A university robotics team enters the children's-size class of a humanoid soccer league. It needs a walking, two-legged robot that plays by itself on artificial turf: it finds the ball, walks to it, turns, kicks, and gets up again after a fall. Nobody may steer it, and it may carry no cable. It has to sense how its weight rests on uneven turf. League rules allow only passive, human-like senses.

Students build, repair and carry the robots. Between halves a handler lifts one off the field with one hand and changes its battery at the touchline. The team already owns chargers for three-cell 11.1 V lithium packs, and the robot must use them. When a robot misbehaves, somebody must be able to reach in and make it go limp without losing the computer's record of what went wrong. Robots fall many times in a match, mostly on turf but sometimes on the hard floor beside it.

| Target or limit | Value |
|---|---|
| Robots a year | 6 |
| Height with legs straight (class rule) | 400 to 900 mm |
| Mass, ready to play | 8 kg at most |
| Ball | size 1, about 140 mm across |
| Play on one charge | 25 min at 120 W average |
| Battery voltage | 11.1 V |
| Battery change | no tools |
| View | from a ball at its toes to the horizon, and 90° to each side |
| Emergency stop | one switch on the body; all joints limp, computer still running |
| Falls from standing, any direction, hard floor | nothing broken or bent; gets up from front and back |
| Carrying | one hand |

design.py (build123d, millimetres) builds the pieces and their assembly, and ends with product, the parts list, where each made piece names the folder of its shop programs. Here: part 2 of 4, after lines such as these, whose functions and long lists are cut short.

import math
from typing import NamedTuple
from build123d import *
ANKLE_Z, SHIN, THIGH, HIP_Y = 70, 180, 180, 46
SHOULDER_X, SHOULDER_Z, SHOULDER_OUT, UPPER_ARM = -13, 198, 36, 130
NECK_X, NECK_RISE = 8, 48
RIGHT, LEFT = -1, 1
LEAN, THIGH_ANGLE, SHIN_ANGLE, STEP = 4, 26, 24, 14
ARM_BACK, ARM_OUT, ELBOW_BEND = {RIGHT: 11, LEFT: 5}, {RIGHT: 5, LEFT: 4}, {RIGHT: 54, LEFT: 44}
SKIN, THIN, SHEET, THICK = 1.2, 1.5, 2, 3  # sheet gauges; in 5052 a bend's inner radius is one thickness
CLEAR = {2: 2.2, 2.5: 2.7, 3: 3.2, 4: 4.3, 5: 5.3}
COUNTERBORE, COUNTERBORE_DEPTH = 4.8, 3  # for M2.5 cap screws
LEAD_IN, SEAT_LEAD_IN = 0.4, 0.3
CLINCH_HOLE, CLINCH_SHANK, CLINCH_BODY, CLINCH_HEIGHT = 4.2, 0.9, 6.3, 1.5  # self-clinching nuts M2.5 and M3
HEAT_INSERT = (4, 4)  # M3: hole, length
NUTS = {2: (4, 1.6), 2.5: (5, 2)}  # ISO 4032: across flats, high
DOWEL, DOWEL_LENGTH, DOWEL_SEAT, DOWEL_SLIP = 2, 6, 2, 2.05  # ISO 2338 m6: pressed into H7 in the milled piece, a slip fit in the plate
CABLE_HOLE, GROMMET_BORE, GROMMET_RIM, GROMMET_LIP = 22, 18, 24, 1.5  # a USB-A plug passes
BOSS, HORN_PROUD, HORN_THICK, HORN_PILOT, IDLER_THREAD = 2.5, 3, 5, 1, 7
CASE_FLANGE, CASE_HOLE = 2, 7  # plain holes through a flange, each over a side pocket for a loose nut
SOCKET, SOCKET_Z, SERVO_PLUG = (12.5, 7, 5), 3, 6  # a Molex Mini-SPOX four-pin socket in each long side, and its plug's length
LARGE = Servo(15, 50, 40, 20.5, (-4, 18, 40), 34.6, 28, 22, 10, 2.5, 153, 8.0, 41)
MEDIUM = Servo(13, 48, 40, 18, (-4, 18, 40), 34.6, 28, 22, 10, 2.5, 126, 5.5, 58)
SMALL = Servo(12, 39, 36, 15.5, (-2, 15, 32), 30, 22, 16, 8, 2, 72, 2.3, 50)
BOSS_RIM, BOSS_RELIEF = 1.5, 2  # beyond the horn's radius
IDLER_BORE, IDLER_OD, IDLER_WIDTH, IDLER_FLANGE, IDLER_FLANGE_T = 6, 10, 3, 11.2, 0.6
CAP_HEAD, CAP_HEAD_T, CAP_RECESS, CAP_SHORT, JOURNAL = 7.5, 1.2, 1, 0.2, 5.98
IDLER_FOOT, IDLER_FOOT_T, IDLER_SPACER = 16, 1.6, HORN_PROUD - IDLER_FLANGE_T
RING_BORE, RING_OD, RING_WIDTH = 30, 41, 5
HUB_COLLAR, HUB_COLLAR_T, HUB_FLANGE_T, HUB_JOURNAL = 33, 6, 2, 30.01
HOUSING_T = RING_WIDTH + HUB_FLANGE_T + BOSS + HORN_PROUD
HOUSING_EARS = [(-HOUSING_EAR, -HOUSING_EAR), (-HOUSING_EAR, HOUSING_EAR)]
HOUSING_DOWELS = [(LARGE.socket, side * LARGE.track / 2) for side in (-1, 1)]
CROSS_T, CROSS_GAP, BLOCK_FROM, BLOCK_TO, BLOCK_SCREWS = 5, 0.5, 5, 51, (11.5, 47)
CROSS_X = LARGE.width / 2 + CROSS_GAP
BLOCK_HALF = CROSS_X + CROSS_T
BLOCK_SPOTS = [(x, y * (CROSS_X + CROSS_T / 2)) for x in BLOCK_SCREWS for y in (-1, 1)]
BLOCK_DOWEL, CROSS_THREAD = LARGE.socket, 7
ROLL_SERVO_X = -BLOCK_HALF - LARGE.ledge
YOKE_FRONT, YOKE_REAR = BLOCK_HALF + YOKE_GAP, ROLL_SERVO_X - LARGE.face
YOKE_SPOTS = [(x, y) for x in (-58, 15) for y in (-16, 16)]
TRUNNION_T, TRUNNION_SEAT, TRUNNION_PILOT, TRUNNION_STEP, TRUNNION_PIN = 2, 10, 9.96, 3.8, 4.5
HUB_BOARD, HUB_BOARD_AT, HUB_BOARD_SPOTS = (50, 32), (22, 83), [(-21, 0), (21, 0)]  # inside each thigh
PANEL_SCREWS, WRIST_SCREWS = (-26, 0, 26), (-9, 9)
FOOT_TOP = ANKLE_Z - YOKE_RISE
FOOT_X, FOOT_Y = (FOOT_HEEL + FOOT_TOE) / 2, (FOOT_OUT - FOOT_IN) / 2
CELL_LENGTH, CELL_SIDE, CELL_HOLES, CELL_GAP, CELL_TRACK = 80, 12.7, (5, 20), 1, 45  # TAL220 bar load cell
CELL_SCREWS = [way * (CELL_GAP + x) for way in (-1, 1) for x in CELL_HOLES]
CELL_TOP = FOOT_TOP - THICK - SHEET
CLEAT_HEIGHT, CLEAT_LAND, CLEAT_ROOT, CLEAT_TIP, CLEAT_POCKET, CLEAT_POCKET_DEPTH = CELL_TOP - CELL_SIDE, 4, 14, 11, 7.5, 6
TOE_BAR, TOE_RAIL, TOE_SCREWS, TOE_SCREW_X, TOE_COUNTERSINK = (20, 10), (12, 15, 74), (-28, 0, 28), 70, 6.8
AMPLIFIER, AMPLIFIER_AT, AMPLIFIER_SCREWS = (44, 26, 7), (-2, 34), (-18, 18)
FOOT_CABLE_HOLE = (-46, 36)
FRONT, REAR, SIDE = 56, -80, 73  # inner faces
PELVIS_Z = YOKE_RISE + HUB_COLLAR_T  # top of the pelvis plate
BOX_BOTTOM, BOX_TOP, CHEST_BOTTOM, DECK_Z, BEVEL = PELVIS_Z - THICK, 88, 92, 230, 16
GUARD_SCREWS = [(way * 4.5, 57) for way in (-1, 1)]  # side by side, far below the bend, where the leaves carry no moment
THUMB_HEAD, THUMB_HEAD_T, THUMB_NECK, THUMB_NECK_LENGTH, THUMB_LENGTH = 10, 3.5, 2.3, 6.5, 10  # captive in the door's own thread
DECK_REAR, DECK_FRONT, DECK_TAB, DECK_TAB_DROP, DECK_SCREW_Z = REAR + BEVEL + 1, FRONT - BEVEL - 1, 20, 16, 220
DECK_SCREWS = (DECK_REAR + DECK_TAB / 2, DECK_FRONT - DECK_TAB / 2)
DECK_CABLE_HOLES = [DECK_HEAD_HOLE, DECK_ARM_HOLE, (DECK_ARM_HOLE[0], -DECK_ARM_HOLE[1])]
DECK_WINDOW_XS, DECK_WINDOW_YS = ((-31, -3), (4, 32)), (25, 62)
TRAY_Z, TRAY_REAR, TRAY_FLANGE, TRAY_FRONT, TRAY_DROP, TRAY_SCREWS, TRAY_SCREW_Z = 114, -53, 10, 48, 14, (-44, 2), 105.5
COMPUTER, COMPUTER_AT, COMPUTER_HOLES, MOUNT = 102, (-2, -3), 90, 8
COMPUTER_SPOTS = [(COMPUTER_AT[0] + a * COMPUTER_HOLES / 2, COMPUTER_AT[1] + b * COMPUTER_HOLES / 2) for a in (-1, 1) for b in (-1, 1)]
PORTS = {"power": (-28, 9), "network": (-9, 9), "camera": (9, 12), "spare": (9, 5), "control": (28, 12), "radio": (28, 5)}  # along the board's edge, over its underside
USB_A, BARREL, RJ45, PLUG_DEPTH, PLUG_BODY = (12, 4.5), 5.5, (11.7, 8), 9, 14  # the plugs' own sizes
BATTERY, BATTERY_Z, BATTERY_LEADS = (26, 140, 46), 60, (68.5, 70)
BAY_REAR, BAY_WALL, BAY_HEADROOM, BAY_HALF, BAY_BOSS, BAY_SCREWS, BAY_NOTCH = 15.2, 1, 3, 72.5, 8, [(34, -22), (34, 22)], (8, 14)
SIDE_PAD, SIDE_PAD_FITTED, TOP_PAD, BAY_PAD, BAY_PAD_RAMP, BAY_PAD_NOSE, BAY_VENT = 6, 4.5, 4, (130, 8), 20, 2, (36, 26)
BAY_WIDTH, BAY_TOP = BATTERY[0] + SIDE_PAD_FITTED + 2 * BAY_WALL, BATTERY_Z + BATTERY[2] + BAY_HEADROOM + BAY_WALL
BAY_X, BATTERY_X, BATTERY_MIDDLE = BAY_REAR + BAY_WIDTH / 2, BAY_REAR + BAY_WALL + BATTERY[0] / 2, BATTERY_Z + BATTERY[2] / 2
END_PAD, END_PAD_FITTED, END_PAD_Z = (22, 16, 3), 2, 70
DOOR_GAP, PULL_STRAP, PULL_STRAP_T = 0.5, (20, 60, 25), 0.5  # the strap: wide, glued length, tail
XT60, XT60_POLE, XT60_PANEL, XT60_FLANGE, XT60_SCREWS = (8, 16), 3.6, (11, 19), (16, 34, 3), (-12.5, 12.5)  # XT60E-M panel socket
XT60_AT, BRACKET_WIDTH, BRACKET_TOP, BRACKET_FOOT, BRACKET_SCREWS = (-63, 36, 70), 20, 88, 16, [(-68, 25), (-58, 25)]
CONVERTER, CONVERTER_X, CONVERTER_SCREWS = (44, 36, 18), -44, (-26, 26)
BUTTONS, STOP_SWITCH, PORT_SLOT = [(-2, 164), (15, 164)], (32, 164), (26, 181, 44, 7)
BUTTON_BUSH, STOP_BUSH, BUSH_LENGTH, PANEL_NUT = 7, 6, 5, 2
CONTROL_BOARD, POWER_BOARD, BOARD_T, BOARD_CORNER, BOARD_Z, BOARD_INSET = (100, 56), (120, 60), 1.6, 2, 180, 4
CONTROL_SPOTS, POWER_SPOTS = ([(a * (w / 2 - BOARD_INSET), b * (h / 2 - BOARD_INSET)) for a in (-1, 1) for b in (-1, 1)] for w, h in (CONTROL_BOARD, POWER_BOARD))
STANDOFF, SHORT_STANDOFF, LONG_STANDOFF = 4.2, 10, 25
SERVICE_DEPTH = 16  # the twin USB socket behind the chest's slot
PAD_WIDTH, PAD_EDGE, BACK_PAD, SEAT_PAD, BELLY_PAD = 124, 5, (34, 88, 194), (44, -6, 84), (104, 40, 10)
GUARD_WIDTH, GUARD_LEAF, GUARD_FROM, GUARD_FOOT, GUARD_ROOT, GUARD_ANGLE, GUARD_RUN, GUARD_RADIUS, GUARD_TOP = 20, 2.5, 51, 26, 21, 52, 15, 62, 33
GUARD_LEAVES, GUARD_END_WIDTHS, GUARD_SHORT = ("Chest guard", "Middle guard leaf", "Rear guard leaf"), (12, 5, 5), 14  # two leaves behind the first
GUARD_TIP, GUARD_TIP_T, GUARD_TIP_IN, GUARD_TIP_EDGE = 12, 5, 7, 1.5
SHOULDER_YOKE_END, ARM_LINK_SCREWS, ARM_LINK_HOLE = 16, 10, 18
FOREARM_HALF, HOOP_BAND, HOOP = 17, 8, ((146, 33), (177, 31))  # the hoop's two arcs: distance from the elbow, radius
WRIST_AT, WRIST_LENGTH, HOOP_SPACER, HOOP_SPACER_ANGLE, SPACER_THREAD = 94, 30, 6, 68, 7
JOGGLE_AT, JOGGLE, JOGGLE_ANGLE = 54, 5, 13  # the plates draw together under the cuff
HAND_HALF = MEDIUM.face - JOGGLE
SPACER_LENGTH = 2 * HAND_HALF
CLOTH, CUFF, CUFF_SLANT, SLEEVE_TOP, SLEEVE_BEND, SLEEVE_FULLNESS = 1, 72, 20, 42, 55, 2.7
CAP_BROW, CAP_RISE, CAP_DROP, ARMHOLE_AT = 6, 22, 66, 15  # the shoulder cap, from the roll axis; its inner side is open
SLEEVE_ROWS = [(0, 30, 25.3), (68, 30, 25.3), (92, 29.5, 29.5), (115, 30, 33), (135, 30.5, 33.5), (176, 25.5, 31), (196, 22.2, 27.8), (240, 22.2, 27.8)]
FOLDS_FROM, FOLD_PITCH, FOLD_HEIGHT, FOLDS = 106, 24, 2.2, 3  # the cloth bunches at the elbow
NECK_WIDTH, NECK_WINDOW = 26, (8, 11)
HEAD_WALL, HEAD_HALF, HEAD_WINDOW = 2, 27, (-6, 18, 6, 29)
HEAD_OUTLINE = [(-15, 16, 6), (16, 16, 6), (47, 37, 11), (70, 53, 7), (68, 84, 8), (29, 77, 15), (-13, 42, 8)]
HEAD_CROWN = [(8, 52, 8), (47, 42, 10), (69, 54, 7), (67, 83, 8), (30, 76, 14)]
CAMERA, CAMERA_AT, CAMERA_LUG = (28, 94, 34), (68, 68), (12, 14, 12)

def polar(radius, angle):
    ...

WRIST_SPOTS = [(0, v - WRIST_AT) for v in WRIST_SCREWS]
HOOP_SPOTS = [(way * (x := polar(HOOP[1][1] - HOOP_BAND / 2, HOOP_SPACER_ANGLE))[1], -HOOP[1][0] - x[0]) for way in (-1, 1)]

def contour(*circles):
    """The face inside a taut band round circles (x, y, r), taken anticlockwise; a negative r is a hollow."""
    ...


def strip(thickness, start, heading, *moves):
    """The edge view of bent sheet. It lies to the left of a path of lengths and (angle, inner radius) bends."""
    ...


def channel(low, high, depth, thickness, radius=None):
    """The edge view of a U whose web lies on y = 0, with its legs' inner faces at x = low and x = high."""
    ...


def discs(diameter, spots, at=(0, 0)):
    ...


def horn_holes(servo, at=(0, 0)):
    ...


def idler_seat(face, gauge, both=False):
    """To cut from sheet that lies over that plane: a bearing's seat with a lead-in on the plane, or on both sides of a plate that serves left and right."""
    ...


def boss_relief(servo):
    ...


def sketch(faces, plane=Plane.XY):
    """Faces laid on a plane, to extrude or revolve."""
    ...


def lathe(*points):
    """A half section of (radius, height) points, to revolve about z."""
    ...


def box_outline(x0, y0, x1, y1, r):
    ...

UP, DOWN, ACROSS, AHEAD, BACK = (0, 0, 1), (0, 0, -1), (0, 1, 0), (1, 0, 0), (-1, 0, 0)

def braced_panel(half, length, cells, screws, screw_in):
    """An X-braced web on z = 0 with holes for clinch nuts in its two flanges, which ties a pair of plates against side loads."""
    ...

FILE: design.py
def make_deck():
    """Its top face is z = 0; four tabs hang inside the side plates."""
    middle, length = (DECK_REAR + DECK_FRONT) / 2, DECK_FRONT - DECK_REAR
    between = length - 2 * DECK_TAB
    with BuildPart() as deck:
        extrude(sketch(channel(SHEET - SIDE, SIDE - SHEET, DECK_TAB_DROP, SHEET), Plane((middle, 0, 0), (0, 1, 0), (-1, 0, 0))), length / 2, both=True)
        with Locations([(middle, side * SIDE, 0) for side in (-1, 1)]):
            Box(between, 12, 3 * DECK_TAB_DROP, mode=Mode.SUBTRACT)
        with Locations((middle, 0, -SHEET / 2)):
            Box(between - 2 * SHEET, 2 * SIDE - 1, SHEET)
        extrude(sketch(discs(CLINCH_HOLE, [(x, DECK_SCREW_Z - DECK_Z) for x in DECK_SCREWS]), Plane.XZ), SIDE, both=True, mode=Mode.SUBTRACT)
        pan = sketch(boss_relief(SMALL) + discs(CLEAR[2], SMALL.spots), Plane((NECK_X, 0, 0), (-1, 0, 0), UP))
        leads = discs(CABLE_HOLE, DECK_CABLE_HOLES)
        near, far = DECK_WINDOW_YS
        vents = [box_outline(rear, y0, front, y1, 5) for rear, front in DECK_WINDOW_XS for y0, y1 in ((near, far), (-far, -near))]
        extrude(pan + leads + vents, -SHEET, UP, mode=Mode.SUBTRACT)
    return deck.part


def make_tray():
    """Its top face is z = 0. Its tongue reaches over the battery, between the front posts."""
    (x, y), reach = COMPUTER_AT, COMPUTER_HOLES / 2
    with BuildPart() as tray:
        extrude(sketch(channel(THIN - SIDE, SIDE - THIN, TRAY_DROP, THIN), Plane((TRAY_REAR, 0, 0), (0, 1, 0), (-1, 0, 0))), TRAY_FLANGE - TRAY_REAR, AHEAD)
        extrude(box_outline(0, y - reach - 5, TRAY_FRONT, y + reach + 5, 4), -THIN, UP)
        extrude(sketch(discs(CLINCH_HOLE, [(x, TRAY_SCREW_Z - TRAY_Z) for x in TRAY_SCREWS]), Plane.XZ), SIDE, both=True, mode=Mode.SUBTRACT)
        with BuildSketch():
            add(discs(CLEAR[3], COMPUTER_SPOTS) + [box_outline(TRAY_REAR + 9, y + reach + 8, TRAY_FLANGE - 9, SIDE - 9, 5)])
            with Locations((x, y)):
                RectangleRounded(COMPUTER_HOLES - 8, COMPUTER_HOLES - 14, 10)
        extrude(amount=-THIN, mode=Mode.SUBTRACT)
    return tray.part


def make_battery_box():
    """A smooth sleeve for the pack, open to the left, with a notch for its leads. It stands on the pelvis plate."""
    floor, (notch_long, notch_high) = BATTERY_Z - BAY_WALL, BAY_NOTCH
    with BuildPart() as box:
        with Locations((BAY_X, 0, floor)):
            Box(BAY_WIDTH, 2 * BAY_HALF, BAY_TOP - floor, align=(Align.CENTER, Align.CENTER, Align.MIN))
        offset(amount=-BAY_WALL, openings=box.faces().sort_by(Axis.Y)[-1], kind=Kind.INTERSECTION)
        with Locations((BAY_REAR, BAY_HALF, BATTERY_LEADS[1])):
            Box(3 * BAY_WALL, 2 * notch_long, notch_high, mode=Mode.SUBTRACT)
        with BuildSketch(Plane.YZ.offset(BAY_X)), Locations((0, BATTERY_MIDDLE)), GridLocations(BAY_VENT[0] + 6, 0, 3, 1):  # vents between the foam strips
            RectangleRounded(*BAY_VENT, 6)
        extrude(amount=BAY_WIDTH, mode=Mode.SUBTRACT)
        with BuildSketch(Plane.XY.offset(PELVIS_Z)):
            add(discs(BAY_BOSS, BAY_SCREWS))
            with Locations((BAY_SCREWS[0][0], 0)):
                Rectangle(2 * BAY_WALL, 2 * BAY_SCREWS[1][1])
        extrude(amount=floor - PELVIS_Z)
        extrude(sketch(discs(HEAT_INSERT[0], BAY_SCREWS), Plane.XY.offset(PELVIS_Z)), 2 * HEAT_INSERT[1], UP, mode=Mode.SUBTRACT)
    return box.part


def make_battery_end_pad():
    with BuildPart() as end_pad:
        with BuildSketch():
            RectangleRounded(*END_PAD[:2], 1)
        extrude(amount=END_PAD[2])
    return end_pad.part


def bay_pad(thick):
    """Glued by its face on x = 0; its ramp leads the pack in."""
    long, wide = BAY_PAD
    with BuildPart() as foam:
        with BuildSketch():
            Polygon((0, -long / 2), (0, long / 2), (-BAY_PAD_NOSE, long / 2), (-thick, long / 2 - BAY_PAD_RAMP), (-thick, -long / 2), align=None)
        extrude(amount=wide / 2, both=True)
    return foam.part


def make_battery_side_pad():
    return bay_pad(SIDE_PAD)


def make_battery_top_pad():
    return bay_pad(TOP_PAD)


def make_pull_strap():
    """Glued along the pack's top; its tail hangs over the end, at x = 0, behind the door."""
    wide, glued, tail = PULL_STRAP
    with BuildPart() as strap:
        extrude(sketch(strip(PULL_STRAP_T, (-glued, 0), 0, glued, (-90, PULL_STRAP_T), tail), Plane.XZ), wide / 2, both=True)
    return strap.part


def make_socket_bracket():
    """Holds the robot's half of the battery plug behind the door. It is drawn on the pelvis plate, in the torso's x and y."""
    (x, y, z), bend = XT60_AT, 2 * SHEET
    section = strip(SHEET, (y - BRACKET_FOOT, 0), 0, BRACKET_FOOT - bend, (90, SHEET), BRACKET_TOP - PELVIS_Z - bend)
    with BuildPart() as bracket:
        extrude(sketch(section, Plane.YZ.offset(x)), BRACKET_WIDTH / 2, both=True)
        extrude(discs(CLEAR[3], BRACKET_SCREWS), SHEET, UP, mode=Mode.SUBTRACT)
        with BuildSketch(Plane.XZ.offset(-y)), Locations((x, z - PELVIS_Z)):
            RectangleRounded(XT60[0] + 1, XT60[1] + 1, 1)
            with Locations([(0, v) for v in XT60_SCREWS]):
                Circle(CLINCH_HOLE / 2)
        extrude(amount=SHEET, mode=Mode.SUBTRACT)
    return bracket.part


def guard_section(leaf):
    """The leaves nest; the first is in front, and those behind it end below the tip's nut, free to slide."""
    back = leaf * GUARD_LEAF
    return strip(GUARD_LEAF, (GUARD_PACK - back, GUARD_FROM), 90, GUARD_FOOT, (-GUARD_ANGLE, GUARD_ROOT + back), GUARD_RUN, (GUARD_ANGLE, GUARD_RADIUS - back), GUARD_TOP - GUARD_SHORT * bool(leaf))


GUARD_PACK = len(GUARD_LEAVES) * GUARD_LEAF
GUARD_END = guard_section(0).bounding_box().max
GUARD_TIP_Z = GUARD_END.Y - GUARD_TIP_IN


def guard_leaf(leaf):
    """It narrows from its root as the moment falls, so that its whole length works."""
    section, root, half, r = guard_section(leaf), GUARD_FROM + GUARD_FOOT, GUARD_WIDTH / 2, 2
    top, end = section.bounding_box().max.Y - r, GUARD_END_WIDTHS[leaf] / 2 - r
    with BuildPart() as spring:
        extrude(sketch(section, Plane.XZ), half, both=True)
        outline = contour((r - half, GUARD_FROM + r, r), (half - r, GUARD_FROM + r, r), (half, root, 0), (end, top, r), (-end, top, r), (-half, root, 0))
        extrude(sketch(outline, Plane.YZ), GUARD_END.X + 1, both=True, mode=Mode.INTERSECT)
        holes = discs(CLEAR[4], GUARD_SCREWS) + discs(CLEAR[3], [(0, GUARD_TIP_Z)])
        extrude(sketch(holes, Plane.YZ), GUARD_END.X, AHEAD, mode=Mode.SUBTRACT)
    return spring.part


def make_chest_guard():
    """The front leaf of a spring of three hardened leaves that meets the turf before the chest does.

    A fall on a hard floor gives it 11.8 J at most: 710 N, 1200 MPa, and 34 mm with the posts' give. It yields at 1400, and the stop switch stands 44 behind its tip.
    """
    return guard_leaf(0)


def make_middle_guard_leaf():
    return guard_leaf(1)


def make_rear_guard_leaf():
    return guard_leaf(2)


def make_guard_tip():
    bore, rim = CLEAR[3] / 2, GUARD_TIP / 2
    with BuildPart() as tip:
        revolve(lathe((bore, 0), (rim, 0), (rim, GUARD_TIP_T - GUARD_TIP_EDGE), (rim - GUARD_TIP_EDGE, GUARD_TIP_T), (bore, GUARD_TIP_T)), Axis.Z)
    return tip.part


def pad(thick, bottom, top):
    with BuildPart() as foam:
        with BuildSketch():
            RectangleRounded(thick, PAD_WIDTH, PAD_EDGE)
        extrude(amount=top - bottom)
    return foam.part


def make_back_pad():
    return pad(*BACK_PAD)


def make_seat_pad():
    return pad(*SEAT_PAD)


def make_belly_pad():
    with BuildPart() as foam:
        with BuildSketch():
            RectangleRounded(*BELLY_PAD[:2], 4)
        extrude(amount=BELLY_PAD[2])
    return foam.part


def bare_board(size, spots):
    with BuildPart() as board:
        with BuildSketch():
            RectangleRounded(*size, BOARD_CORNER)
            add(discs(CLEAR[3], spots), mode=Mode.SUBTRACT)
        extrude(amount=BOARD_T)
    return board.part


def make_power_board():
    return bare_board(POWER_BOARD, POWER_SPOTS)


def make_control_board():
    return bare_board(CONTROL_BOARD, CONTROL_SPOTS)


def make_leg_hub_board():
    return bare_board(HUB_BOARD, HUB_BOARD_SPOTS)


# ================================================================ arms
def servo_yoke(servo, rise, half, gauge, windows=()):
    """A U that is screwed to one horn by its web, and carries the next servo by horn (+x leg) and idler (-x leg)."""
    axis = (0, rise)
    with BuildPart() as yoke:
        extrude(sketch(channel(-servo.face, servo.face, rise + half + 1, gauge), Plane.XZ), half, both=True)
        extrude(sketch(contour((-half, -1, 0), (half, -1, 0), (*axis, half)), Plane.YZ), 50, both=True, mode=Mode.INTERSECT)
        extrude(sketch(horn_holes(servo, axis), Plane.YZ.offset(servo.face)), gauge, AHEAD, mode=Mode.SUBTRACT)
        add(idler_seat(Plane((-servo.face, 0, rise), ACROSS, (-1, 0, 0)), gauge), mode=Mode.SUBTRACT)
        extrude(horn_holes(servo), gauge, UP, mode=Mode.SUBTRACT)
        if windows:
            extrude(sketch(windows, Plane.YZ), 50, both=True, mode=Mode.SUBTRACT)
    return yoke.part


def make_shoulder_yoke():
    return servo_yoke(MEDIUM, SHOULDER_OUT, SHOULDER_YOKE_END, THICK)


def make_arm_link():
    """Half an upper arm. Two stand web to web, crossed: one holds the shoulder roll servo, the other the elbow's."""
    reach, half = UPPER_ARM / 2, MEDIUM.width / 2 + 1
    along_case = Plane((0, 0, reach), (0, 0, -1), AHEAD)
    with BuildPart() as link:
        extrude(sketch(channel(-MEDIUM.ledge, MEDIUM.ledge, reach - 14, THIN), Plane.XZ), half, both=True)
        holes = boss_relief(MEDIUM) + discs(CLEAR[2.5], MEDIUM.spots) + [box_outline(21, -13, 55, 13, 5)]
        extrude(sketch(holes, along_case), half + 1, both=True, mode=Mode.SUBTRACT)
        with BuildSketch():
            Circle(ARM_LINK_HOLE / 2)
            with GridLocations(2 * ARM_LINK_SCREWS, 2 * ARM_LINK_SCREWS, 2, 2):
                Circle(CLEAR[3] / 2)
        extrude(amount=THIN, mode=Mode.SUBTRACT)
    return link.part


def forearm_plate(elbow_holes):
    """Its inner face lies on z = 0 at the elbow, and steps in to the hoop."""
    (near, near_r), (far, far_r) = HOOP
    waist, hollow, bend = FOREARM_HALF + 14, 38 - near, math.radians(JOGGLE_ANGLE)
    slope = (JOGGLE - 3 * SHEET * (1 - math.cos(bend))) / math.sin(bend)
    edge_view = strip(SHEET, (-250, -JOGGLE), 0, 250 - JOGGLE_AT - slope * math.cos(bend) - 3 * SHEET * math.sin(bend), (JOGGLE_ANGLE, SHEET), slope, (-JOGGLE_ANGLE, SHEET), 100)
    with BuildPart() as plate:
        with BuildSketch():
            add(contour((0, 0, FOREARM_HALF), (-waist, hollow, -14), (0, -near, near_r), (0, -far, far_r), (0, -near, near_r), (waist, hollow, -14)))
            add(contour((0, -near, near_r - HOOP_BAND), (0, -far, far_r - HOOP_BAND)), mode=Mode.SUBTRACT)
            add(elbow_holes + discs(CLEAR[2.5], WRIST_SPOTS + HOOP_SPOTS), mode=Mode.SUBTRACT)
            with Locations((0, -32)):  # under the sleeve
                SlotOverall(28, 18, rotation=90, mode=Mode.SUBTRACT)
        extrude(amount=2 * JOGGLE, both=True)
        extrude(sketch(edge_view, Plane.YZ), near_r + 1, both=True, mode=Mode.INTERSECT)
    return plate.part


def make_outer_forearm_plate():
    return forearm_plate(horn_holes(MEDIUM))


def make_inner_forearm_plate():
    with BuildPart() as plate:
        add(forearm_plate([]))
        add(idler_seat(Plane.XY, SHEET), mode=Mode.SUBTRACT)
    return plate.part


def make_wrist_panel():
    return braced_panel(HAND_HALF, WRIST_LENGTH, 1, WRIST_SCREWS, FOREARM_HALF)


def make_hoop_spacer():
    with BuildPart() as spacer:
        Cylinder(HOOP_SPACER / 2, SPACER_LENGTH)
        chamfer(spacer.edges().filter_by(GeomType.CIRCLE), SEAT_LEAD_IN)
        with Locations((0, 0, SPACER_LENGTH / 2), (0, 0, -SPACER_LENGTH / 2)):
            Cylinder(2.5 / 2, 2 * SPACER_THREAD, mode=Mode.SUBTRACT)
    return spacer.part


def sleeve_station(bend, distance):
    """The plane across the sleeve so far down the arm: straight, round the elbow, straight. The elbow is the origin, and the cuff is level."""
    corner, tilt = SLEEVE_BEND * math.tan(math.radians(bend / 2)), bend - CUFF_SLANT
    start, arc = UPPER_ARM - corner, SLEEVE_BEND * math.radians(bend)
    turned = min(max(distance - start, 0), arc) / SLEEVE_BEND
    run = min(distance - start, 0) + max(distance - start - arc, 0)
    down = Vector(math.sin(turned), 0, -math.cos(turned))
    point = Vector(SLEEVE_BEND * (1 - math.cos(turned)), 0, corner - SLEEVE_BEND * math.sin(turned)) + down * run
    return Plane(point.rotate(Axis.Y, tilt), x_dir=Vector(-down.Z, 0, down.X).rotate(Axis.Y, tilt), z_dir=-down.rotate(Axis.Y, tilt))


def sleeve_size(distance):
    """Half depth and half width inside the sleeve."""
    (s0, *near), (s1, *far) = next((p, q) for p, q in zip(SLEEVE_ROWS, SLEEVE_ROWS[1:]) if distance <= q[0])
    blend = (1 - math.cos(math.pi * max(distance - s0, 0) / (s1 - s0))) / 2
    folds = (distance - FOLDS_FROM) / FOLD_PITCH
    fold = FOLD_HEIGHT * math.sin(math.pi * folds) ** 2 if 0 < folds < FOLDS else 0
    return [u + (v - u) * blend + fold for u, v in zip(near, far)]


def cloth_round(depth, width, turn):
    """A point on the full oval that stretch cloth takes round a limb."""
    x, y = polar(1, turn)
    return Vector(depth * x, width * y) / (abs(x) ** SLEEVE_FULLNESS + abs(y) ** SLEEVE_FULLNESS) ** (1 / SLEEVE_FULLNESS)


def sleeve_body(bend, half, grow=0):
    """One side (half = 1 or -1 in y) of the room inside the sleeve, grown all round. It runs on past the seam, the top and the cuff."""
    sections = []
    for distance in range(6, UPPER_ARM + CUFF + 24, 6):
        depth, width = (v + grow for v in sleeve_size(distance))
        points = [cloth_round(depth, half * width, turn) for turn in range(-18, 199, 18)]
        side = Edge.make_spline(points, parameters=list(range(len(points))))
        sections.append(sleeve_station(bend, distance) * Wire([side, Edge.make_line(points[-1], points[0])]))
    return Solid.make_loft(sections)


def sleeve_panel(side, half):
    """A sleeve is two stretch-cloth panels, sewn along the front and the back, under a shoulder cap."""
    bend = ELBOW_BEND[side]
    cuff, top = -polar(CUFF, CUFF_SLANT)[0], sleeve_station(bend, SLEEVE_TOP).origin.Z
    with BuildPart() as panel:
        add(sleeve_body(bend, half, CLOTH))
        with Locations((0, half * UPPER_ARM / 2, cuff)):
            Box(2 * UPPER_ARM, UPPER_ARM, top - cuff, align=(Align.CENTER, Align.CENTER, Align.MIN), mode=Mode.INTERSECT)
        add(sleeve_body(bend, half), mode=Mode.SUBTRACT)
    return panel.part


def cap_body(grow=0):
    """The room inside the shoulder cap, grown all round. It runs on past the hem."""
    depth, width = (v + CLOTH + grow for v in sleeve_size(0))
    crown = [cloth_round(1, CAP_RISE + grow, turn) for turn in range(77, 0, -11)]
    rows = [(CAP_BROW + p.Y, p.X) for p in crown] + [(z, 1) for z in range(CAP_BROW, -CAP_DROP - 12, -6)]
    ovals = [[cloth_round(depth * f, width * f, turn) + Vector(0, 0, z) for turn in range(-90, 270, 18)] for z, f in rows]
    return Solid.make_loft([Wire(Edge.make_spline(points, periodic=True, parameters=list(range(len(points) + 1)))) for points in ovals])


def make_shoulder_cap():
    """Open toward -y, where its edge grips the shoulder yoke."""
    with BuildPart() as cap:
        add(cap_body(CLOTH))
        with Locations((0, -ARMHOLE_AT, -CAP_DROP)):
            Box(UPPER_ARM, UPPER_ARM, UPPER_ARM, align=(Align.CENTER, Align.MIN, Align.MIN), mode=Mode.INTERSECT)
        add(cap_body(), mode=Mode.SUBTRACT)
    return cap.part


def make_right_outer_sleeve():
    return sleeve_panel(RIGHT, RIGHT)


def make_right_inner_sleeve():
    return sleeve_panel(RIGHT, LEFT)


def make_left_outer_sleeve():
    return sleeve_panel(LEFT, LEFT)


def make_left_inner_sleeve():
    return sleeve_panel(LEFT, RIGHT)


# ================================================================ neck and head
def make_neck_bracket():
    wide, high = NECK_WINDOW
    return servo_yoke(SMALL, NECK_RISE, NECK_WIDTH / 2, SHEET, [box_outline(-wide / 2, 21, wide / 2, 21 + high, 1.5), *discs(4, [(-6, 13), (6, 13)])])


CAMERA_LUG_AT = (CAMERA_AT[0] - CAMERA[0] / 2 - CAMERA_LUG[0] / 2, CAMERA_AT[1])


def camera_section(grow=0):
    return box_outline(-CAMERA[0] / 2 - grow, -CAMERA[2] / 2 - grow, CAMERA[0] / 2 + grow, CAMERA[2] / 2 + grow, 7 + grow)

def head_shell(side):
    """Half the head: a flat cheek on the tilt servo's ledge, and a crowned hood round the camera."""
    def at(y):
        return Plane.XZ.offset(-side * y)

    def shrunk(circles, by):
        return contour(*[(x, z, r - by) for x, z, r in circles])

    cheek, out = SMALL.ledge + HEAD_WALL, (0, side, 0)
    with BuildPart() as shell:
        extrude(sketch(contour(*HEAD_OUTLINE), at(0)), cheek, out)
        chamfer(shell.faces().sort_by(Axis((0, 0, 0), out))[-1].edges(), 0.8)
        loft(sketch(shrunk(HEAD_CROWN, 0.5), at(cheek - 1)) + sketch(shrunk(HEAD_CROWN, 1.5), at(HEAD_HALF - 4)) + sketch(shrunk(HEAD_CROWN, 4.5), at(HEAD_HALF)))
        extrude(sketch(shrunk(HEAD_OUTLINE, HEAD_WALL), at(0)), SMALL.ledge, out, mode=Mode.SUBTRACT)
        loft(sketch(shrunk(HEAD_CROWN, 2.5), at(SMALL.ledge)) + sketch(shrunk(HEAD_CROWN, 3.5), at(HEAD_HALF - 5)) + sketch(shrunk(HEAD_CROWN, 5.5), at(HEAD_HALF - HEAD_WALL)), mode=Mode.SUBTRACT)
        extrude(sketch(discs(11, [CAMERA_LUG_AT]), at(CAMERA_LUG[1] / 2)), HEAD_HALF - 1 - CAMERA_LUG[1] / 2, out)
        extrude(sketch(discs(CLEAR[3] + 0.2, [CAMERA_LUG_AT]), at(0)), HEAD_HALF, out, mode=Mode.SUBTRACT)
        extrude(sketch(discs(6.4, [CAMERA_LUG_AT]), at(CAMERA_LUG[1] / 2 + 5)), HEAD_HALF, out, mode=Mode.SUBTRACT)
        extrude(sketch(Pos(*CAMERA_AT) * camera_section(0.3), at(0)), HEAD_HALF + 1, out, mode=Mode.SUBTRACT)
        extrude(sketch(box_outline(-SMALL.width / 2 - 0.4, 0, SMALL.width / 2 + 0.4, SMALL.tail + 1, 1), at(0)), SMALL.ledge, out, mode=Mode.SUBTRACT)
        extrude(sketch(boss_relief(SMALL) + discs(CLEAR[2] + 0.2, [(y, x) for x, y in SMALL.spots]) + [box_outline(*HEAD_WINDOW, 2)], at(0)), cheek, out, mode=Mode.SUBTRACT)
        extrude(sketch(box_outline(-8, 62, 14, 84, 2), at(0)), 11, out, mode=Mode.SUBTRACT)  # the leads leave here
    return shell.part


def make_right_head_shell():
    return head_shell(RIGHT)


def make_left_head_shell():
    return head_shell(LEFT)


# ================================================================ bought parts
def servo_case(servo):
    half, corner = servo.width / 2, 5
    with BuildPart() as case:
        with BuildSketch() as outline:
            Polygon((-servo.nose, corner - half), (corner - servo.nose, -half), (servo.tail - 3, -half), (servo.tail, 3 - half),
                    (servo.tail, half - 3), (servo.tail - 3, half), (corner - servo.nose, half), (-servo.nose, half - corner), align=None)
        extrude(amount=servo.ledge, both=True)
        with BuildSketch():
            Circle(servo.horn / 2 + BOSS_RIM)
            add(outline.sketch, mode=Mode.INTERSECT)
        extrude(amount=servo.boss, both=True)
        extrude(sketch(discs(servo.horn + 0.6, [(0, 0)]), Plane.XY.offset(servo.face - HORN_THICK - 0.5)), HORN_THICK, UP, mode=Mode.SUBTRACT)
        extrude(sketch(discs(IDLER_BORE + 2.03, [(0, 0)]), Plane.XY.offset(servo.face - HORN_THICK)), -6, UP, mode=Mode.SUBTRACT)
        extrude(sketch(discs(IDLER_BORE, [(0, 0)]), Plane.XY.offset(-servo.boss)), CAP_RECESS, UP, mode=Mode.SUBTRACT)
        extrude(sketch(discs(3, [(0, 0)]), Plane.XY.offset(-servo.boss)), CAP_RECESS + IDLER_THREAD, UP, mode=Mode.SUBTRACT)
        spots, (flats, high) = [(x, y * servo.track / 2) for x in servo.rows for y in (-1, 1)], NUTS[servo.thread]
        pocket = high + 0.1
        for way in (-1, 1):
            extrude(sketch(discs(CLEAR[servo.thread], spots), Plane.XY.offset(way * servo.ledge)), -way * CASE_HOLE, UP, mode=Mode.SUBTRACT)
            with Locations([(x, math.copysign(half, y), way * (servo.ledge - CASE_FLANGE - pocket / 2)) for x, y in servo.spots]):
                Box(flats + 0.1, servo.width - servo.track + 1.2 * flats, pocket, mode=Mode.SUBTRACT)
            with Locations((servo.socket, way * half, SOCKET_Z)):
                Box(SOCKET[0], 2 * SOCKET[1], SOCKET[2], mode=Mode.SUBTRACT)
            with Locations((servo.rows[1], way * half, 0)):  # the waist between the two ledges
                Box(servo.tail, 3, 2 * (servo.ledge - CASE_HOLE - 1), mode=Mode.SUBTRACT)
    return case.part


def servo_horn(servo):
    back, rim, pilot = servo.face - HORN_THICK, servo.horn / 2, servo.pilot / 2
    top = servo.face + HORN_PILOT
    with BuildPart() as horn:
        revolve(lathe((0, back - 6), (4, back - 6), (4, back), (rim, back), (rim, servo.face), (pilot, servo.face), (pilot, top - 0.3), (pilot - 0.3, top), (0, top)), Axis.Z)
        extrude(sketch(discs(servo.thread, servo.ring), Plane.XY.offset(back)), HORN_THICK, UP, mode=Mode.SUBTRACT)
        with BuildSketch(Plane.XY.offset(top)):
            RegularPolygon(1.25, 6, major_radius=False)
        extrude(amount=-2, mode=Mode.SUBTRACT)
    return horn.part


def make_servo_plug():
    """z = 0 is the socket's floor."""
    wide, _, high = SOCKET
    with BuildPart() as plug:
        Box(wide, high, SERVO_PLUG, align=(Align.CENTER, Align.CENTER, Align.MIN))
        with Locations((0, 0, SERVO_PLUG)), GridLocations(2.5, 0, 4, 1):  # the contacts' cavities
            Box(2, 2.5, 2, mode=Mode.SUBTRACT)
    return plug.part


def turned(*points):
    with BuildPart() as part:
        revolve(lathe(*points), Axis.Z)
    return part.part


def make_idler_outer_ring():
    """z = 0 is the flange's underside."""
    r, low = IDLER_OD / 2, IDLER_FLANGE_T - IDLER_WIDTH
    return turned((4, low), (r - 0.2, low), (r, low + 0.2), (r, 0), (IDLER_FLANGE / 2, 0), (IDLER_FLANGE / 2, IDLER_FLANGE_T), (4, IDLER_FLANGE_T))


def make_idler_inner_ring():
    low = IDLER_FLANGE_T - IDLER_WIDTH
    return turned((IDLER_BORE / 2, low), (3.97, low), (3.97, IDLER_FLANGE_T), (IDLER_BORE / 2, IDLER_FLANGE_T))


def make_hub_outer_ring():
    r = RING_OD / 2
    return turned((17.75, 0), (r - 0.3, 0), (r, 0.3), (r, RING_WIDTH - 0.3), (r - 0.3, RING_WIDTH), (17.75, RING_WIDTH))


def make_hub_inner_ring():
    return turned((RING_BORE / 2, 0), (17.72, 0), (17.72, RING_WIDTH), (RING_BORE / 2, RING_WIDTH))


def make_load_cell():
    """Top face at z = 0; the fixed end, with two M5, at x = 0, the loaded end with two M4."""
    with BuildPart() as cell:
        Box(CELL_LENGTH, CELL_SIDE, CELL_SIDE, align=(Align.MIN, Align.CENTER, Align.MAX))
        with BuildSketch(Plane.XZ):
            with Locations((CELL_LENGTH / 2, -CELL_SIDE / 2)):
                SlotOverall(18, 7)
        extrude(amount=CELL_SIDE, both=True, mode=Mode.SUBTRACT)
        extrude(discs(5, [(x, 0) for x in CELL_HOLES]) + discs(4, [(CELL_LENGTH - x, 0) for x in CELL_HOLES]), -CELL_SIDE, UP, mode=Mode.SUBTRACT)
    return cell.part


def make_amplifier():
    with BuildPart() as module:
        Box(*AMPLIFIER, align=(Align.CENTER, Align.CENTER, Align.MAX))
        with Locations([(x, 0) for x in AMPLIFIER_SCREWS]):
            Hole(3 / 2)
    return module.part


def make_camera():
    depth, width, height = CAMERA
    with BuildPart() as camera:
        extrude(sketch(camera_section(), Plane.XZ), width / 2, both=True)
        fillet(camera.faces().filter_by(Axis.Y).edges(), 1.5)
        for side in (-1, 1):
            extrude(sketch(camera_section(-3.5), Plane.XZ.offset(side * width / 2)), 1.5, both=True, mode=Mode.SUBTRACT)
            with Locations([(depth / 2, side * y, 0) for y in (32, 36, 40)]):  # microphone grilles
                Box(2, 2, 14, mode=Mode.SUBTRACT)
        with Locations((-depth / 2 - CAMERA_LUG[0] / 2, 0, 0)):
            Box(*CAMERA_LUG)
            Cylinder(3 / 2, CAMERA_LUG[1], rotation=(90, 0, 0), mode=Mode.SUBTRACT)
        with BuildSketch(Plane.XY):
            Polygon((depth / 2 - 1, 0), (depth / 2 + 1, 0), (depth / 2 + 1, 4), (depth / 2 + 3, 6.5), (depth / 2 + 3, 8), (depth / 2 - 1, 8), align=None)
        revolve(axis=Axis.X)
    return camera.part


def make_battery():
    with BuildPart() as pack:
        Box(*BATTERY, align=(Align.CENTER, Align.CENTER, Align.MIN))
        fillet(pack.edges().filter_by(Axis.Y), 2)
    return pack.part


def make_battery_socket():
    """z = 0 is the back of its flange."""
    with BuildPart() as socket:
        with BuildSketch():
            RectangleRounded(*XT60_FLANGE[:2], 5)
            add(discs(CLEAR[3], [(0, v) for v in XT60_SCREWS]), mode=Mode.SUBTRACT)
        extrude(amount=XT60_FLANGE[2])
        Box(*XT60_PANEL, PLUG_DEPTH, align=(Align.CENTER, Align.CENTER, Align.MIN))
        Box(*XT60, PLUG_DEPTH, align=(Align.CENTER, Align.CENTER, Align.MAX))
        with Locations((0, 0, 1)):
            Box(*XT60, PLUG_DEPTH, align=(Align.CENTER, Align.CENTER, Align.MIN), mode=Mode.SUBTRACT)
    return socket.part


def make_battery_plug():
    with BuildPart() as plug:
        Box(*XT60, 2 * PLUG_DEPTH, align=(Align.CENTER, Align.CENTER, Align.MIN))
        chamfer(plug.edges().filter_by(Axis.Z).group_by(Axis.Y)[-1], 2.5)
    return plug.part


def angled_plug(nose, body):
    """z = 0 is the socket's mouth; the lead leaves toward +y."""
    with BuildPart() as plug:
        extrude(nose, -PLUG_DEPTH, UP)
        extrude(body, PLUG_BODY, UP)
    return plug.part


def make_usb_plug():
    return angled_plug(Face.make_rect(*USB_A), box_outline(-7.5, -3.4, 7.5, 7, 2))


def make_power_plug():
    return angled_plug(discs(BARREL, [(0, 0)]), box_outline(-5, -5, 5, 10, 4))


def make_radio_stick():
    return angled_plug(Face.make_rect(*USB_A), box_outline(-7.5, -3.4, 7.5, 3.4, 1))


def make_service_socket():
    """z = 0 is the outer face of the chest cover."""
    wide, high = PORT_SLOT[2:]
    with BuildPart() as socket:
        with BuildSketch():
            SlotOverall(wide, high)
        extrude(amount=-SERVICE_DEPTH)
        with BuildSketch():
            SlotOverall(wide + 2, high + 2)
        extrude(amount=0.8)
        with GridLocations(18, 0, 2, 1):
            Box(*USB_A, 2 * PLUG_DEPTH, mode=Mode.SUBTRACT)
    return socket.part


def make_computer():
    with BuildPart() as computer:
        with BuildSketch():
            RectangleRounded(COMPUTER, COMPUTER, 3)
            with GridLocations(COMPUTER_HOLES, COMPUTER_HOLES, 2, 2):
                Circle(CLEAR[3] / 2, mode=Mode.SUBTRACT)
        extrude(amount=BOARD_T)
        with Locations((8, 0, BOARD_T)):  # cooler
            Box(72, 76, 15, align=(Align.CENTER, Align.CENTER, Align.MIN))
        with Locations((8, 0, BOARD_T + 15)):  # its fan's inlet
            Cylinder(22, 6, mode=Mode.SUBTRACT)
            Cylinder(9, 6, align=(Align.CENTER, Align.CENTER, Align.MAX))
        with Locations([(-COMPUTER / 2, y, BOARD_T) for y in {y for y, _ in PORTS.values()}]):  # power, network and two twin USB sockets
            Box(18, 15, 14, align=(Align.MIN, Align.CENTER, Align.MIN))
        with BuildSketch(Plane.YZ.offset(-COMPUTER / 2)):
            for name, at in PORTS.items():
                with Locations(at):
                    Circle(BARREL / 2) if name == "power" else Rectangle(*(RJ45 if name == "network" else USB_A))
        extrude(amount=PLUG_DEPTH, mode=Mode.SUBTRACT)
        Box(70, 60, 5, align=(Align.CENTER, Align.CENTER, Align.MAX))  # memory and storage
    return computer.part


def make_rubber_mount():
    return turned((1.5, 0), (MOUNT / 2, 0), (MOUNT / 2, MOUNT), (1.5, MOUNT))


def make_grommet(panel):
    bore, neck, rim = GROMMET_BORE / 2, CABLE_HOLE / 2, GROMMET_RIM / 2
    return turned((bore, -GROMMET_LIP), (neck, -GROMMET_LIP), (rim, 0), (neck, 0), (neck, panel), (rim, panel), (rim, panel + 1), (neck, panel + GROMMET_LIP), (bore, panel + GROMMET_LIP))


def make_converter():
    with BuildPart() as converter:
        Box(*CONVERTER, align=(Align.CENTER, Align.CENTER, Align.MIN))
        with BuildSketch():
            SlotCenterToCenter(2 * CONVERTER_SCREWS[1], 9)
            add(discs(CLEAR[3], [(x, 0) for x in CONVERTER_SCREWS]), mode=Mode.SUBTRACT)
        extrude(amount=SHEET)
    return converter.part


def make_lamp():
    with BuildPart() as lamp:
        Cylinder(2.9, 1, align=(Align.CENTER, Align.CENTER, Align.MIN))
        Cylinder(2.5, 8.6, align=(Align.CENTER, Align.CENTER, Align.MIN))
        fillet(lamp.edges().sort_by(Axis.Z)[-1], 2.4)
        with GridLocations(2.5, 0, 2, 1):
            Box(0.5, 0.5, 4, align=(Align.CENTER, Align.CENTER, Align.MAX))
    return lamp.part


def make_button():
    """z = 0 is the shoulder that bears on the inside of the cover."""
    with BuildPart() as button:
        revolve(lathe((0, -10), (4.75, -10), (4.75, 0), (BUTTON_BUSH / 2, 0), (BUTTON_BUSH / 2, BUSH_LENGTH), (2, BUSH_LENGTH), (2, 9), (0, 9)), Axis.Z)
        with Locations((-2, 0, -10), (2, 0, -10)):
            Box(2, 0.6, 5, align=(Align.CENTER, Align.CENTER, Align.MAX))
    return button.part


def make_stop_switch():
    with BuildPart() as switch:
        revolve(lathe((0, 0), (STOP_BUSH / 2, 0), (STOP_BUSH / 2, BUSH_LENGTH), (1.3, BUSH_LENGTH), (1.6, 13.5), (0.8, 14.7), (0, 14.7)), Axis.Z)
        Box(13, 8, 10, align=(Align.CENTER, Align.CENTER, Align.MAX))
        with Locations((-2, 0, -10), (2, 0, -10)):
            Box(2, 0.8, 5, align=(Align.CENTER, Align.CENTER, Align.MAX))
    return switch.part


def make_main_switch():
    with BuildPart() as switch:
        Box(21, 15, 2, align=(Align.CENTER, Align.CENTER, Align.MIN))
        Box(19, 12.7, 11, align=(Align.CENTER, Align.CENTER, Align.MAX))
        with Locations((-3.5, 0, -11), (3.5, 0, -11)):
            Box(0.8, 4.8, 6.1, align=(Align.CENTER, Align.CENTER, Align.MAX))
        with BuildSketch(Plane.XZ):
            Polygon((-8.3, 2), (8.3, 2), (8.3, 5.1), (0, 3.1), (-8.3, 3.1), align=None)
        extrude(amount=5, both=True)
    return switch.part


def make_sleeve(bore, outside, length):
    return turned((bore / 2, 0), (outside / 2, 0), (outside / 2, length), (bore / 2, length))


def make_dowel():
    r, c = DOWEL / 2, 0.2
    return turned((0, 0), (r - c, 0), (r, c), (r, DOWEL_LENGTH - c), (r - c, DOWEL_LENGTH), (0, DOWEL_LENGTH))


def make_heat_insert():
    return turned((1.5, -HEAT_INSERT[1]), (HEAT_INSERT[0] / 2, -HEAT_INSERT[1]), (HEAT_INSERT[0] / 2, 0), (1.5, 0))


def make_thumb_screw():
    head, neck = THUMB_HEAD / 2, THUMB_NECK / 2
    with BuildPart() as screw:
        revolve(lathe((0, -THUMB_LENGTH), (1.2, -THUMB_LENGTH), (1.5, 0.3 - THUMB_LENGTH), (1.5, -THUMB_NECK_LENGTH), (neck, -THUMB_NECK_LENGTH), (neck, 0),
                      (head, 0), (head, THUMB_HEAD_T - LEAD_IN), (head - LEAD_IN, THUMB_HEAD_T), (0, THUMB_HEAD_T)), Axis.Z)
        with PolarLocations(head, 18):  # knurl
            Box(0.7, 0.7, 3 * THUMB_HEAD_T, rotation=(0, 0, 45), mode=Mode.SUBTRACT)
    return screw.part


def make_nut(d, flats, height):
    with BuildPart() as nut:
        with BuildSketch():
            RegularPolygon(flats / 2, 6, major_radius=False)
            Circle(d / 2, mode=Mode.SUBTRACT)
        extrude(amount=height)
    return nut.part


def make_lock_nut():
    with BuildPart() as nut:
        add(make_nut(3, 5.5, 2.4))
        revolve(lathe((1.5, 2.4), (2.6, 2.4), (2.6, 3.6), (2.2, 4), (1.5, 4)), Axis.Z)
    return nut.part


def make_clinch_nut(d):
    shank, body = CLINCH_HOLE / 2, CLINCH_BODY / 2
    return turned((d / 2, -CLINCH_SHANK), (shank, -CLINCH_SHANK), (shank, 0), (body, 0), (body, CLINCH_HEIGHT), (d / 2, CLINCH_HEIGHT))


HEADS = {"ISO4762": {2: (3.8, 2, 1.5), 2.5: (4.5, 2.5, 2), 3: (5.5, 3, 2.5), 4: (7, 4, 3)},  # across, high, key
         "ISO7380": {2.5: (4.7, 1.4, 1.5), 3: (5.7, 1.65, 2), 4: (7.6, 2.2, 2.5), 5: (9.5, 2.75, 3)}, "ISO10642": {3: (6.7, 1.86, 2)}}


def make_screw(standard, d, length):
    across, high, key = HEADS[standard][d]
    r, tip = across / 2, [(0, -length), (0.38 * d, -length), (d / 2, 0.12 * d - length)]
    head = {"ISO4762": [(d / 2, 0), (r, 0), (r, 0.9 * high), (r - 0.1 * high, high), (0, high)],
            "ISO7380": [(d / 2, 0), (r, 0), (r, 0.2 * high), (0.78 * r, 0.68 * high), (0.42 * r, high), (0, high)],
            "ISO10642": [(d / 2, -high), (r, 0), (0, 0)]}[standard]
    with BuildPart() as screw:
        revolve(lathe(*tip, *head), Axis.Z)
        with BuildSketch(Plane.XY.offset(head[-1][1])):
            RegularPolygon(key / 2, 6, major_radius=False)
        extrude(amount=-0.55 * high, mode=Mode.SUBTRACT)
    return screw.part


# ================================================================ where every copy goes, and in which order
SCREWS = {"Cap screw M2x6": ("ISO4762", 2, 6), "Cap screw M2.5x6": ("ISO4762", 2.5, 6), "Cap screw M2.5x5": ("ISO4762", 2.5, 5),
          "Cap screw M2.5x20": ("ISO4762", 2.5, 20), "Cap screw M3x8": ("ISO4762", 3, 8), "Cap screw M3x10": ("ISO4762", 3, 10),
          "Cap screw M4x12": ("ISO4762", 4, 12), "Black screw M2.5x6": ("ISO7380", 2.5, 6), "Black screw M2.5x8": ("ISO7380", 2.5, 8), "Button screw M2.5x6": ("ISO7380", 2.5, 6),
          "Button screw M2.5x8": ("ISO7380", 2.5, 8), "Button screw M2.5x20": ("ISO7380", 2.5, 20), "Button screw M3x5": ("ISO7380", 3, 5), "Button screw M3x6": ("ISO7380", 3, 6),
          "Button screw M3x8": ("ISO7380", 3, 8), "Button screw M3x10": ("ISO7380", 3, 10), "Button screw M3x12": ("ISO7380", 3, 12),
          "Button screw M4x16": ("ISO7380", 4, 16), "Button screw M5x12": ("ISO7380", 5, 12), "Countersunk screw M3x20": ("ISO10642", 3, 20)}
BLACK_SCREWS = ("Black screw M2.5x6", "Black screw M2.5x8", "Button screw M3x5", "Button screw M3x6", "Button screw M3x8", "Button screw M3x10", "Countersunk screw M3x20")
SERVO_NAMES = {LARGE: "Leg servo", MEDIUM: "Arm servo", SMALL: "Neck servo"}
SIDES = {RIGHT: "right", LEFT: "left"}
HIP_X = polar(SHIN, SHIN_ANGLE)[1] - polar(THIGH, THIGH_ANGLE)[1]
HIP_Z = ANKLE_Z + polar(SHIN, SHIN_ANGLE)[0] + polar(THIGH, THIGH_ANGLE)[0]
TORSO = Pos(HIP_X, 0, HIP_Z) * Rot(0, LEAN, 0)

places, servos, cases, frames, bodies = {}, {}, {}, {"torso": TORSO}, {"torso": []}
joins, joints, drives, slings, cables, order = [], [], [], [], [], []


def seat(frame, at=(0, 0, 0), z=UP, x=None):
    """A place in a frame, by its origin and the ways its z and x point."""
    return frame * Location(Plane(at, x_dir=x or (ACROSS if z[0] else AHEAD), z_dir=z))


def point(frame, at=(0, 0, 0)):
    return [round(v, 4) for v in (frame * Pos(*at)).position]


def heading(frame, way):
    return [round(v, 6) for v in (frame * Pos(*way)).position - frame.position]


def copy(piece, place, body):
    places.setdefault(piece, []).append(place)
    name = f"{piece}-{len(places[piece])}"
    bodies.setdefault(body, []).append(name)
    return name


def put(steps, names, frame, way=UP, travel=40):
    steps.append({"put": names, "from": heading(frame, way), "travel": travel})


def fit(steps, piece, place, body, way=UP, travel=40):
    """One copy, which comes from that way in its own coordinates."""
    name = copy(piece, place, body)
    put(steps, [name], place, way, travel)
    return name


def screws(steps, piece, face, spots, body):
    """Screws whose heads bear on the xy plane of face."""
    # In metal, and without a lock nut, each takes medium threadlocker, which is no join here
    names = [copy(piece, face * Pos(x, y), body) for x, y in spots]
    put(steps, names, face, UP, SCREWS[piece][2] + 2)
    return names


def group(steps, name, own, frame, *path):
    """What was built aside, and the moves that take it from its place."""
    steps.append({"group": name, "steps": own})
    steps.append({"put": ["@" + name], "path": [heading(frame, move) for move in path]})


def flipped(place):
    return place * Rot(180, 0, 0)


def horn_frame(case, clock):
    return Location(Plane(case.position, x_dir=heading(clock, AHEAD), z_dir=heading(case, UP)))


def drive(steps, name, servo, case, clock, on, moves, axis, span, carries_case, way=UP, travel=70, faces=(-1, 1)):
    """A servo with nuts in the flanges that it is screwed by (1: the horn's side), and the joint that it turns.

    clock is the frame whose x the horn's index mark is set to; carries_case is the body that holds the case.
    """
    own, horn = [], horn_frame(case, clock)
    pair = [copy(SERVO_NAMES[servo] + " case", case, carries_case), copy(SERVO_NAMES[servo] + " horn", horn, moves if carries_case == on else on)]
    put(own, pair, case)
    for side in (-1, 1):
        pockets = [seat(case, (x, y, face * (servo.ledge - CASE_FLANGE)), (0, 0, -face), ACROSS) for x, y in servo.spots if y * side > 0 for face in faces]
        put(own, [copy(f"Nut M{servo.thread}", pocket, carries_case) for pocket in pockets], case, (0, side, 0), 8)
    group(steps, name + " servo", own, case, Vector(way) * travel)
    joints.append({"name": name, "type": "hinge", "on": on, "moves": moves, "at": point(case), "axis": axis, "range": [round(v, 1) for v in span]})
    drives.append({"joint": name, "by": pair, "rated": round(servo.stall / 4, 2), "peak": servo.stall, "speed": servo.rpm * 6, "brake": False})
    servos[name], cases[name] = (servo, case, carries_case), pair[0]
    return horn


def socket_floor(joint, facing):
    """In the servo's socket that faces that way in its link; z points out of it."""
    servo, case, body = servos[joint]
    side = math.copysign(1, Vector(heading(case, ACROSS)).dot(Vector(heading(frames[body], facing))))
    return seat(case, (servo.socket, side * (servo.width / 2 - SOCKET[1]), SOCKET_Z), (0, side, 0))


def plug_in(steps, joint, *facings):
    for facing in facings:
        joins.append([fit(steps, "Servo plug", socket_floor(joint, facing), servos[joint][2], travel=25), cases[joint], "press"])  # held by its friction lock


def grommet(steps, piece, underside, plate, body):
    joins.append([fit(steps, piece, underside, body, travel=10), plate, "snap"])


def clinch(steps, d, host, faces, body):
    """Nuts pressed into the inner faces of a U's flanges."""
    for face in faces:
        joins.append([fit(steps, f"Clinch nut M{d}", face, body, travel=3), host, "press"])


def dowels(steps, host, face, spots, body):
    """Pins pressed into a face, to stand one sheet's thickness out of it."""
    pins = [copy("Dowel", face * Pos(x, y, SHEET - DOWEL_LENGTH), body) for x, y in spots]
    put(steps, pins, face, UP, DOWEL_LENGTH)
    joins.extend([pin, host, "press"] for pin in pins)


def mount_board(steps, board, host, outside, spots, length, body):
    """A board on flush standoffs in a sheet; z of outside points from the sheet's far face to the board."""
    posts = [copy("Long standoff" if length == LONG_STANDOFF else "Short standoff", outside * Pos(x, y), body) for x, y in spots]
    put(steps, posts, outside, DOWN, length + 2)
    joins.extend([post, host, "press"] for post in posts)
    place = outside * Pos(0, 0, length)
    fit(steps, board, place, body)
    screws(steps, "Button screw M3x6", place * Pos(0, 0, BOARD_T), spots, body)
    return place


def panel(steps, piece, place, half, spots, screw_in, body):
    """A braced panel, with its nuts pressed in beforehand."""
    own = []
    host = fit(own, piece, place, body)
    clinch(own, 2.5, host, [seat(place, (way * (half - SHEET), y, screw_in), (-way, 0, 0)) for way in (-1, 1) for y in spots], body)
    group(steps, f"{body} panel", own, place, (0, 0, -40))


def horn_screws(steps, servo, horn, body, through=SHEET):
    screws(steps, "Cap screw M2x6" if servo is SMALL else "Cap screw M2.5x6", horn * Pos(0, 0, servo.face + through), servo.ring, body)


def flanged_bearing(steps, face, host, outer_body, inner_body):
    rings = [copy("Idler bearing outer ring", face, outer_body), copy("Idler bearing inner ring", face, inner_body)]
    put(steps, rings, face, UP, 10)
    joins.append([rings[0], host, "press"])  # a light press, and retaining compound


def idler_bearing(steps, servo, case, link, link_body, case_body):
    """The bearing opposite a horn. It is pressed into the loose link from inside, on an anvil."""
    flanged_bearing(steps, case * Pos(0, 0, -servo.face), link, link_body, case_body)


def idler(steps, joint, way=BACK):
    """The spacer slides in behind that bearing; the cap's screw clamps ring and spacer to the case."""
    servo, case, body = servos[joint]
    foot = flipped(case) * Pos(0, 0, servo.boss)
    fit(steps, "Idler spacer", foot, body, way, 24)
    head = foot * Pos(0, 0, IDLER_SPACER + IDLER_WIDTH)
    fit(steps, "Idler cap", head, body, travel=12)
    screws(steps, "Button screw M3x12", head * Pos(0, 0, CAP_HEAD_T), [(0, 0)], body)


def overhung(steps, name, servo, inside, wall, moves, axis, span, clock, case_screw="Cap screw M2.5x20"):
    """Housing, bearing, servo and hub on the inner face of a torso plate; z of inside points out through it."""
    own, housing = [], inside * Pos(0, 0, -HOUSING_T)
    block = fit(own, "Bearing housing", housing, "torso")
    dowels(own, block, inside, HOUSING_DOWELS, "torso")
    race = inside * Pos(0, 0, -RING_WIDTH)
    rings = [copy("Hub bearing outer ring", race, "torso"), copy("Hub bearing inner ring", race, moves)]
    put(own, rings, race, UP, 12)
    case = housing * Pos(0, 0, -servo.ledge)
    hub = fit(own, "Hub", horn_frame(case, clock) * Pos(0, 0, servo.face), moves, DOWN, 22)
    group(steps, name + " housing", own, inside, (0, 0, -30))
    screws(steps, "Button screw M2.5x8", inside * Pos(0, 0, wall), HOUSING_EARS, "torso")
    horn = drive(steps, name, servo, case, clock, "torso", moves, axis, span, "torso", DOWN, 20, faces=[1])
    screws(steps, case_screw, inside * Pos(0, 0, wall), servo.spots, "torso")
    joins.extend([[rings[0], block, "press"], [rings[1], hub, "press"]])  # N7 and k5, each against a shoulder
    return horn * Pos(0, 0, servo.face + HUB_FLANGE_T + RING_WIDTH + HUB_COLLAR_T)


def hub_collar(yoke_face, body):
    fit(order, "Hub collar", yoke_face * Pos(0, 0, -HUB_COLLAR_T), body, travel=15)


def pitch_case(frame, up, horn_side):
    return seat(frame, z=(0, horn_side, 0), x=(0, 0, up))


def cross_plate(steps, piece, place, body, way, yoke=None):
    """With a dowel in each edge; the front one also with the bearing that its yoke turns in."""
    own = []
    plate = fit(own, piece, place, body)
    for side in (-1, 1):
        dowels(own, plate, seat(place, (BLOCK_DOWEL, side * LARGE.ledge, CROSS_T / 2), (0, side, 0)), [(0, 0)], body)
    if yoke:
        flanged_bearing(own, place * Pos(0, 0, CROSS_T), plate, body, yoke)
    steps.extend([{"group": plate.lower(), "steps": own}, {"put": ["@" + plate.lower()], "from": way, "travel": 50}])


def servo_block(frame, up, horn_side, body, pitch, roll):
    """Two servos with crossing axes. up: the way their cases point in z; pitch and roll: what drive() needs to know of each."""
    steps, along = [], (0, 0, up)
    rear, front = seat(frame, (-BLOCK_HALF, 0, 0), AHEAD, along), seat(frame, (CROSS_X, 0, 0), AHEAD, along)
    roll_horn = drive(steps, roll[0], LARGE, seat(frame, (ROLL_SERVO_X, 0, 0), BACK, along), *roll[1:], body, faces=[-1])
    cross_plate(steps, "Rear cross plate", rear, body, heading(frame, AHEAD))
    screws(steps, "Cap screw M2.5x6", rear * Pos(0, 0, CROSS_T - COUNTERBORE_DEPTH), LARGE.spots, body)
    case = pitch_case(frame, up, horn_side)
    plates = [face * Pos(0, 0, LARGE.ledge) for face in (case, flipped(case))]
    at_rear = [(x, y) for x, y in BLOCK_SPOTS if y * up * horn_side < 0]
    fit(steps, "Block plate", plates[0], body)
    screws(steps, "Button screw M2.5x6", plates[0] * Pos(0, 0, SHEET), at_rear, body)
    cross_plate(steps, "Front cross plate", front, body, heading(case, DOWN), roll[2] if roll[3] == body else roll[3])
    screws(steps, "Button screw M2.5x6", plates[0] * Pos(0, 0, SHEET), [spot for spot in BLOCK_SPOTS if spot not in at_rear], body)
    pitch_horn = drive(steps, pitch[0], LARGE, case, *pitch[1:], body, DOWN)
    screws(steps, "Button screw M2.5x6", plates[0] * Pos(0, 0, SHEET), LARGE.spots, body)
    fit(steps, "Block plate", plates[1], body)
    screws(steps, "Button screw M2.5x6", plates[1] * Pos(0, 0, SHEET), LARGE.spots + BLOCK_SPOTS, body)
    return steps, pitch_horn, roll_horn


def close_yoke(steps, frame, roll_horn, body):
    horn_screws(steps, LARGE, roll_horn, body, THICK)
    front = seat(frame, (YOKE_FRONT + THICK, 0, 0), AHEAD)
    fit(steps, "Trunnion", front, body, travel=15)
    screws(steps, "Cap screw M2.5x5", front * Pos(0, 0, TRUNNION_T), LARGE.ring, body)


def side_plate_at(steps, piece, frame, side, inner, body, thickness=SHEET):
    """A flat plate drawn in the frame's x and z, with its inner face so far to that side."""
    place = seat(frame, (0, side * inner + (thickness if side > 0 else 0), 0), (0, -1, 0))
    return fit(steps, piece, place, body, (0, 0, -side))


def side_screws(steps, piece, frame, side, outer, spots, body):
    screws(steps, piece, seat(frame, (0, side * outer, 0), (0, side, 0)), [(x, -side * z) for x, z in spots], body)


def build_foot(side, foot, body):
    steps = []
    top, down = foot * Pos(0, 0, FOOT_TOP), (0, 0, -1)
    sole = fit(steps, f"{SIDES[side].title()} foot plate", flipped(top), body)
    grommet(steps, "Plate grommet", top * Pos(FOOT_CABLE_HOLE[0], side * FOOT_CABLE_HOLE[1], -THICK), sole, body)
    for track in (-CELL_TRACK, CELL_TRACK):
        line = foot * Pos(FOOT_X, side * FOOT_Y + track, CELL_TOP)
        fit(steps, "Cell shim", line, body, down)
        cells = [line * Rot(0, 0, turn) * Pos(CELL_GAP, 0, 0) for turn in (0, 180)]
        for cell in cells:
            fit(steps, "Load cell", cell, body, down)
        screws(steps, "Button screw M5x12", line * Pos(0, 0, FOOT_TOP - CELL_TOP), [(x, 0) for x in CELL_SCREWS], body)
        for cell in cells:
            cleat = flipped(cell * Pos(CELL_LENGTH - CELL_HOLES[0], 0, -CELL_SIDE))
            fit(steps, "Cleat", cleat, body)
            screws(steps, "Cap screw M4x12", cleat * Pos(0, 0, CLEAT_HEIGHT - CLEAT_POCKET_DEPTH), [(0, 0)], body)
    toe = top * Pos(TOE_SCREW_X, side * FOOT_Y, 0)
    fit(steps, "Toe bar", toe, body)
    own, under = [], toe * Pos(0, 0, -THICK)
    rail = fit(own, "Toe rail", under, body)
    for y in TOE_SCREWS:
        joins.append([fit(own, "Heat-set insert M3", under * Pos(0, y), body, travel=6), rail, "press"])
    group(steps, f"{body} toe rail", own, under, (0, 0, -40))
    screws(steps, "Countersunk screw M3x20", toe * Pos(0, 0, TOE_BAR[1] - 0.05), [(0, y) for y in TOE_SCREWS], body)
    module = top * Pos(AMPLIFIER_AT[0], side * AMPLIFIER_AT[1], 0)
    fit(steps, "Load cell amplifier", module * Pos(0, 0, -THICK), body, down)
    screws(steps, "Button screw M3x8", module, [(x, 0) for x in AMPLIFIER_SCREWS], body)
    fit(steps, "Leg yoke", top, body)
    screws(steps, "Button screw M3x6", top * Pos(0, 0, THICK), YOKE_SPOTS, body)
    return steps
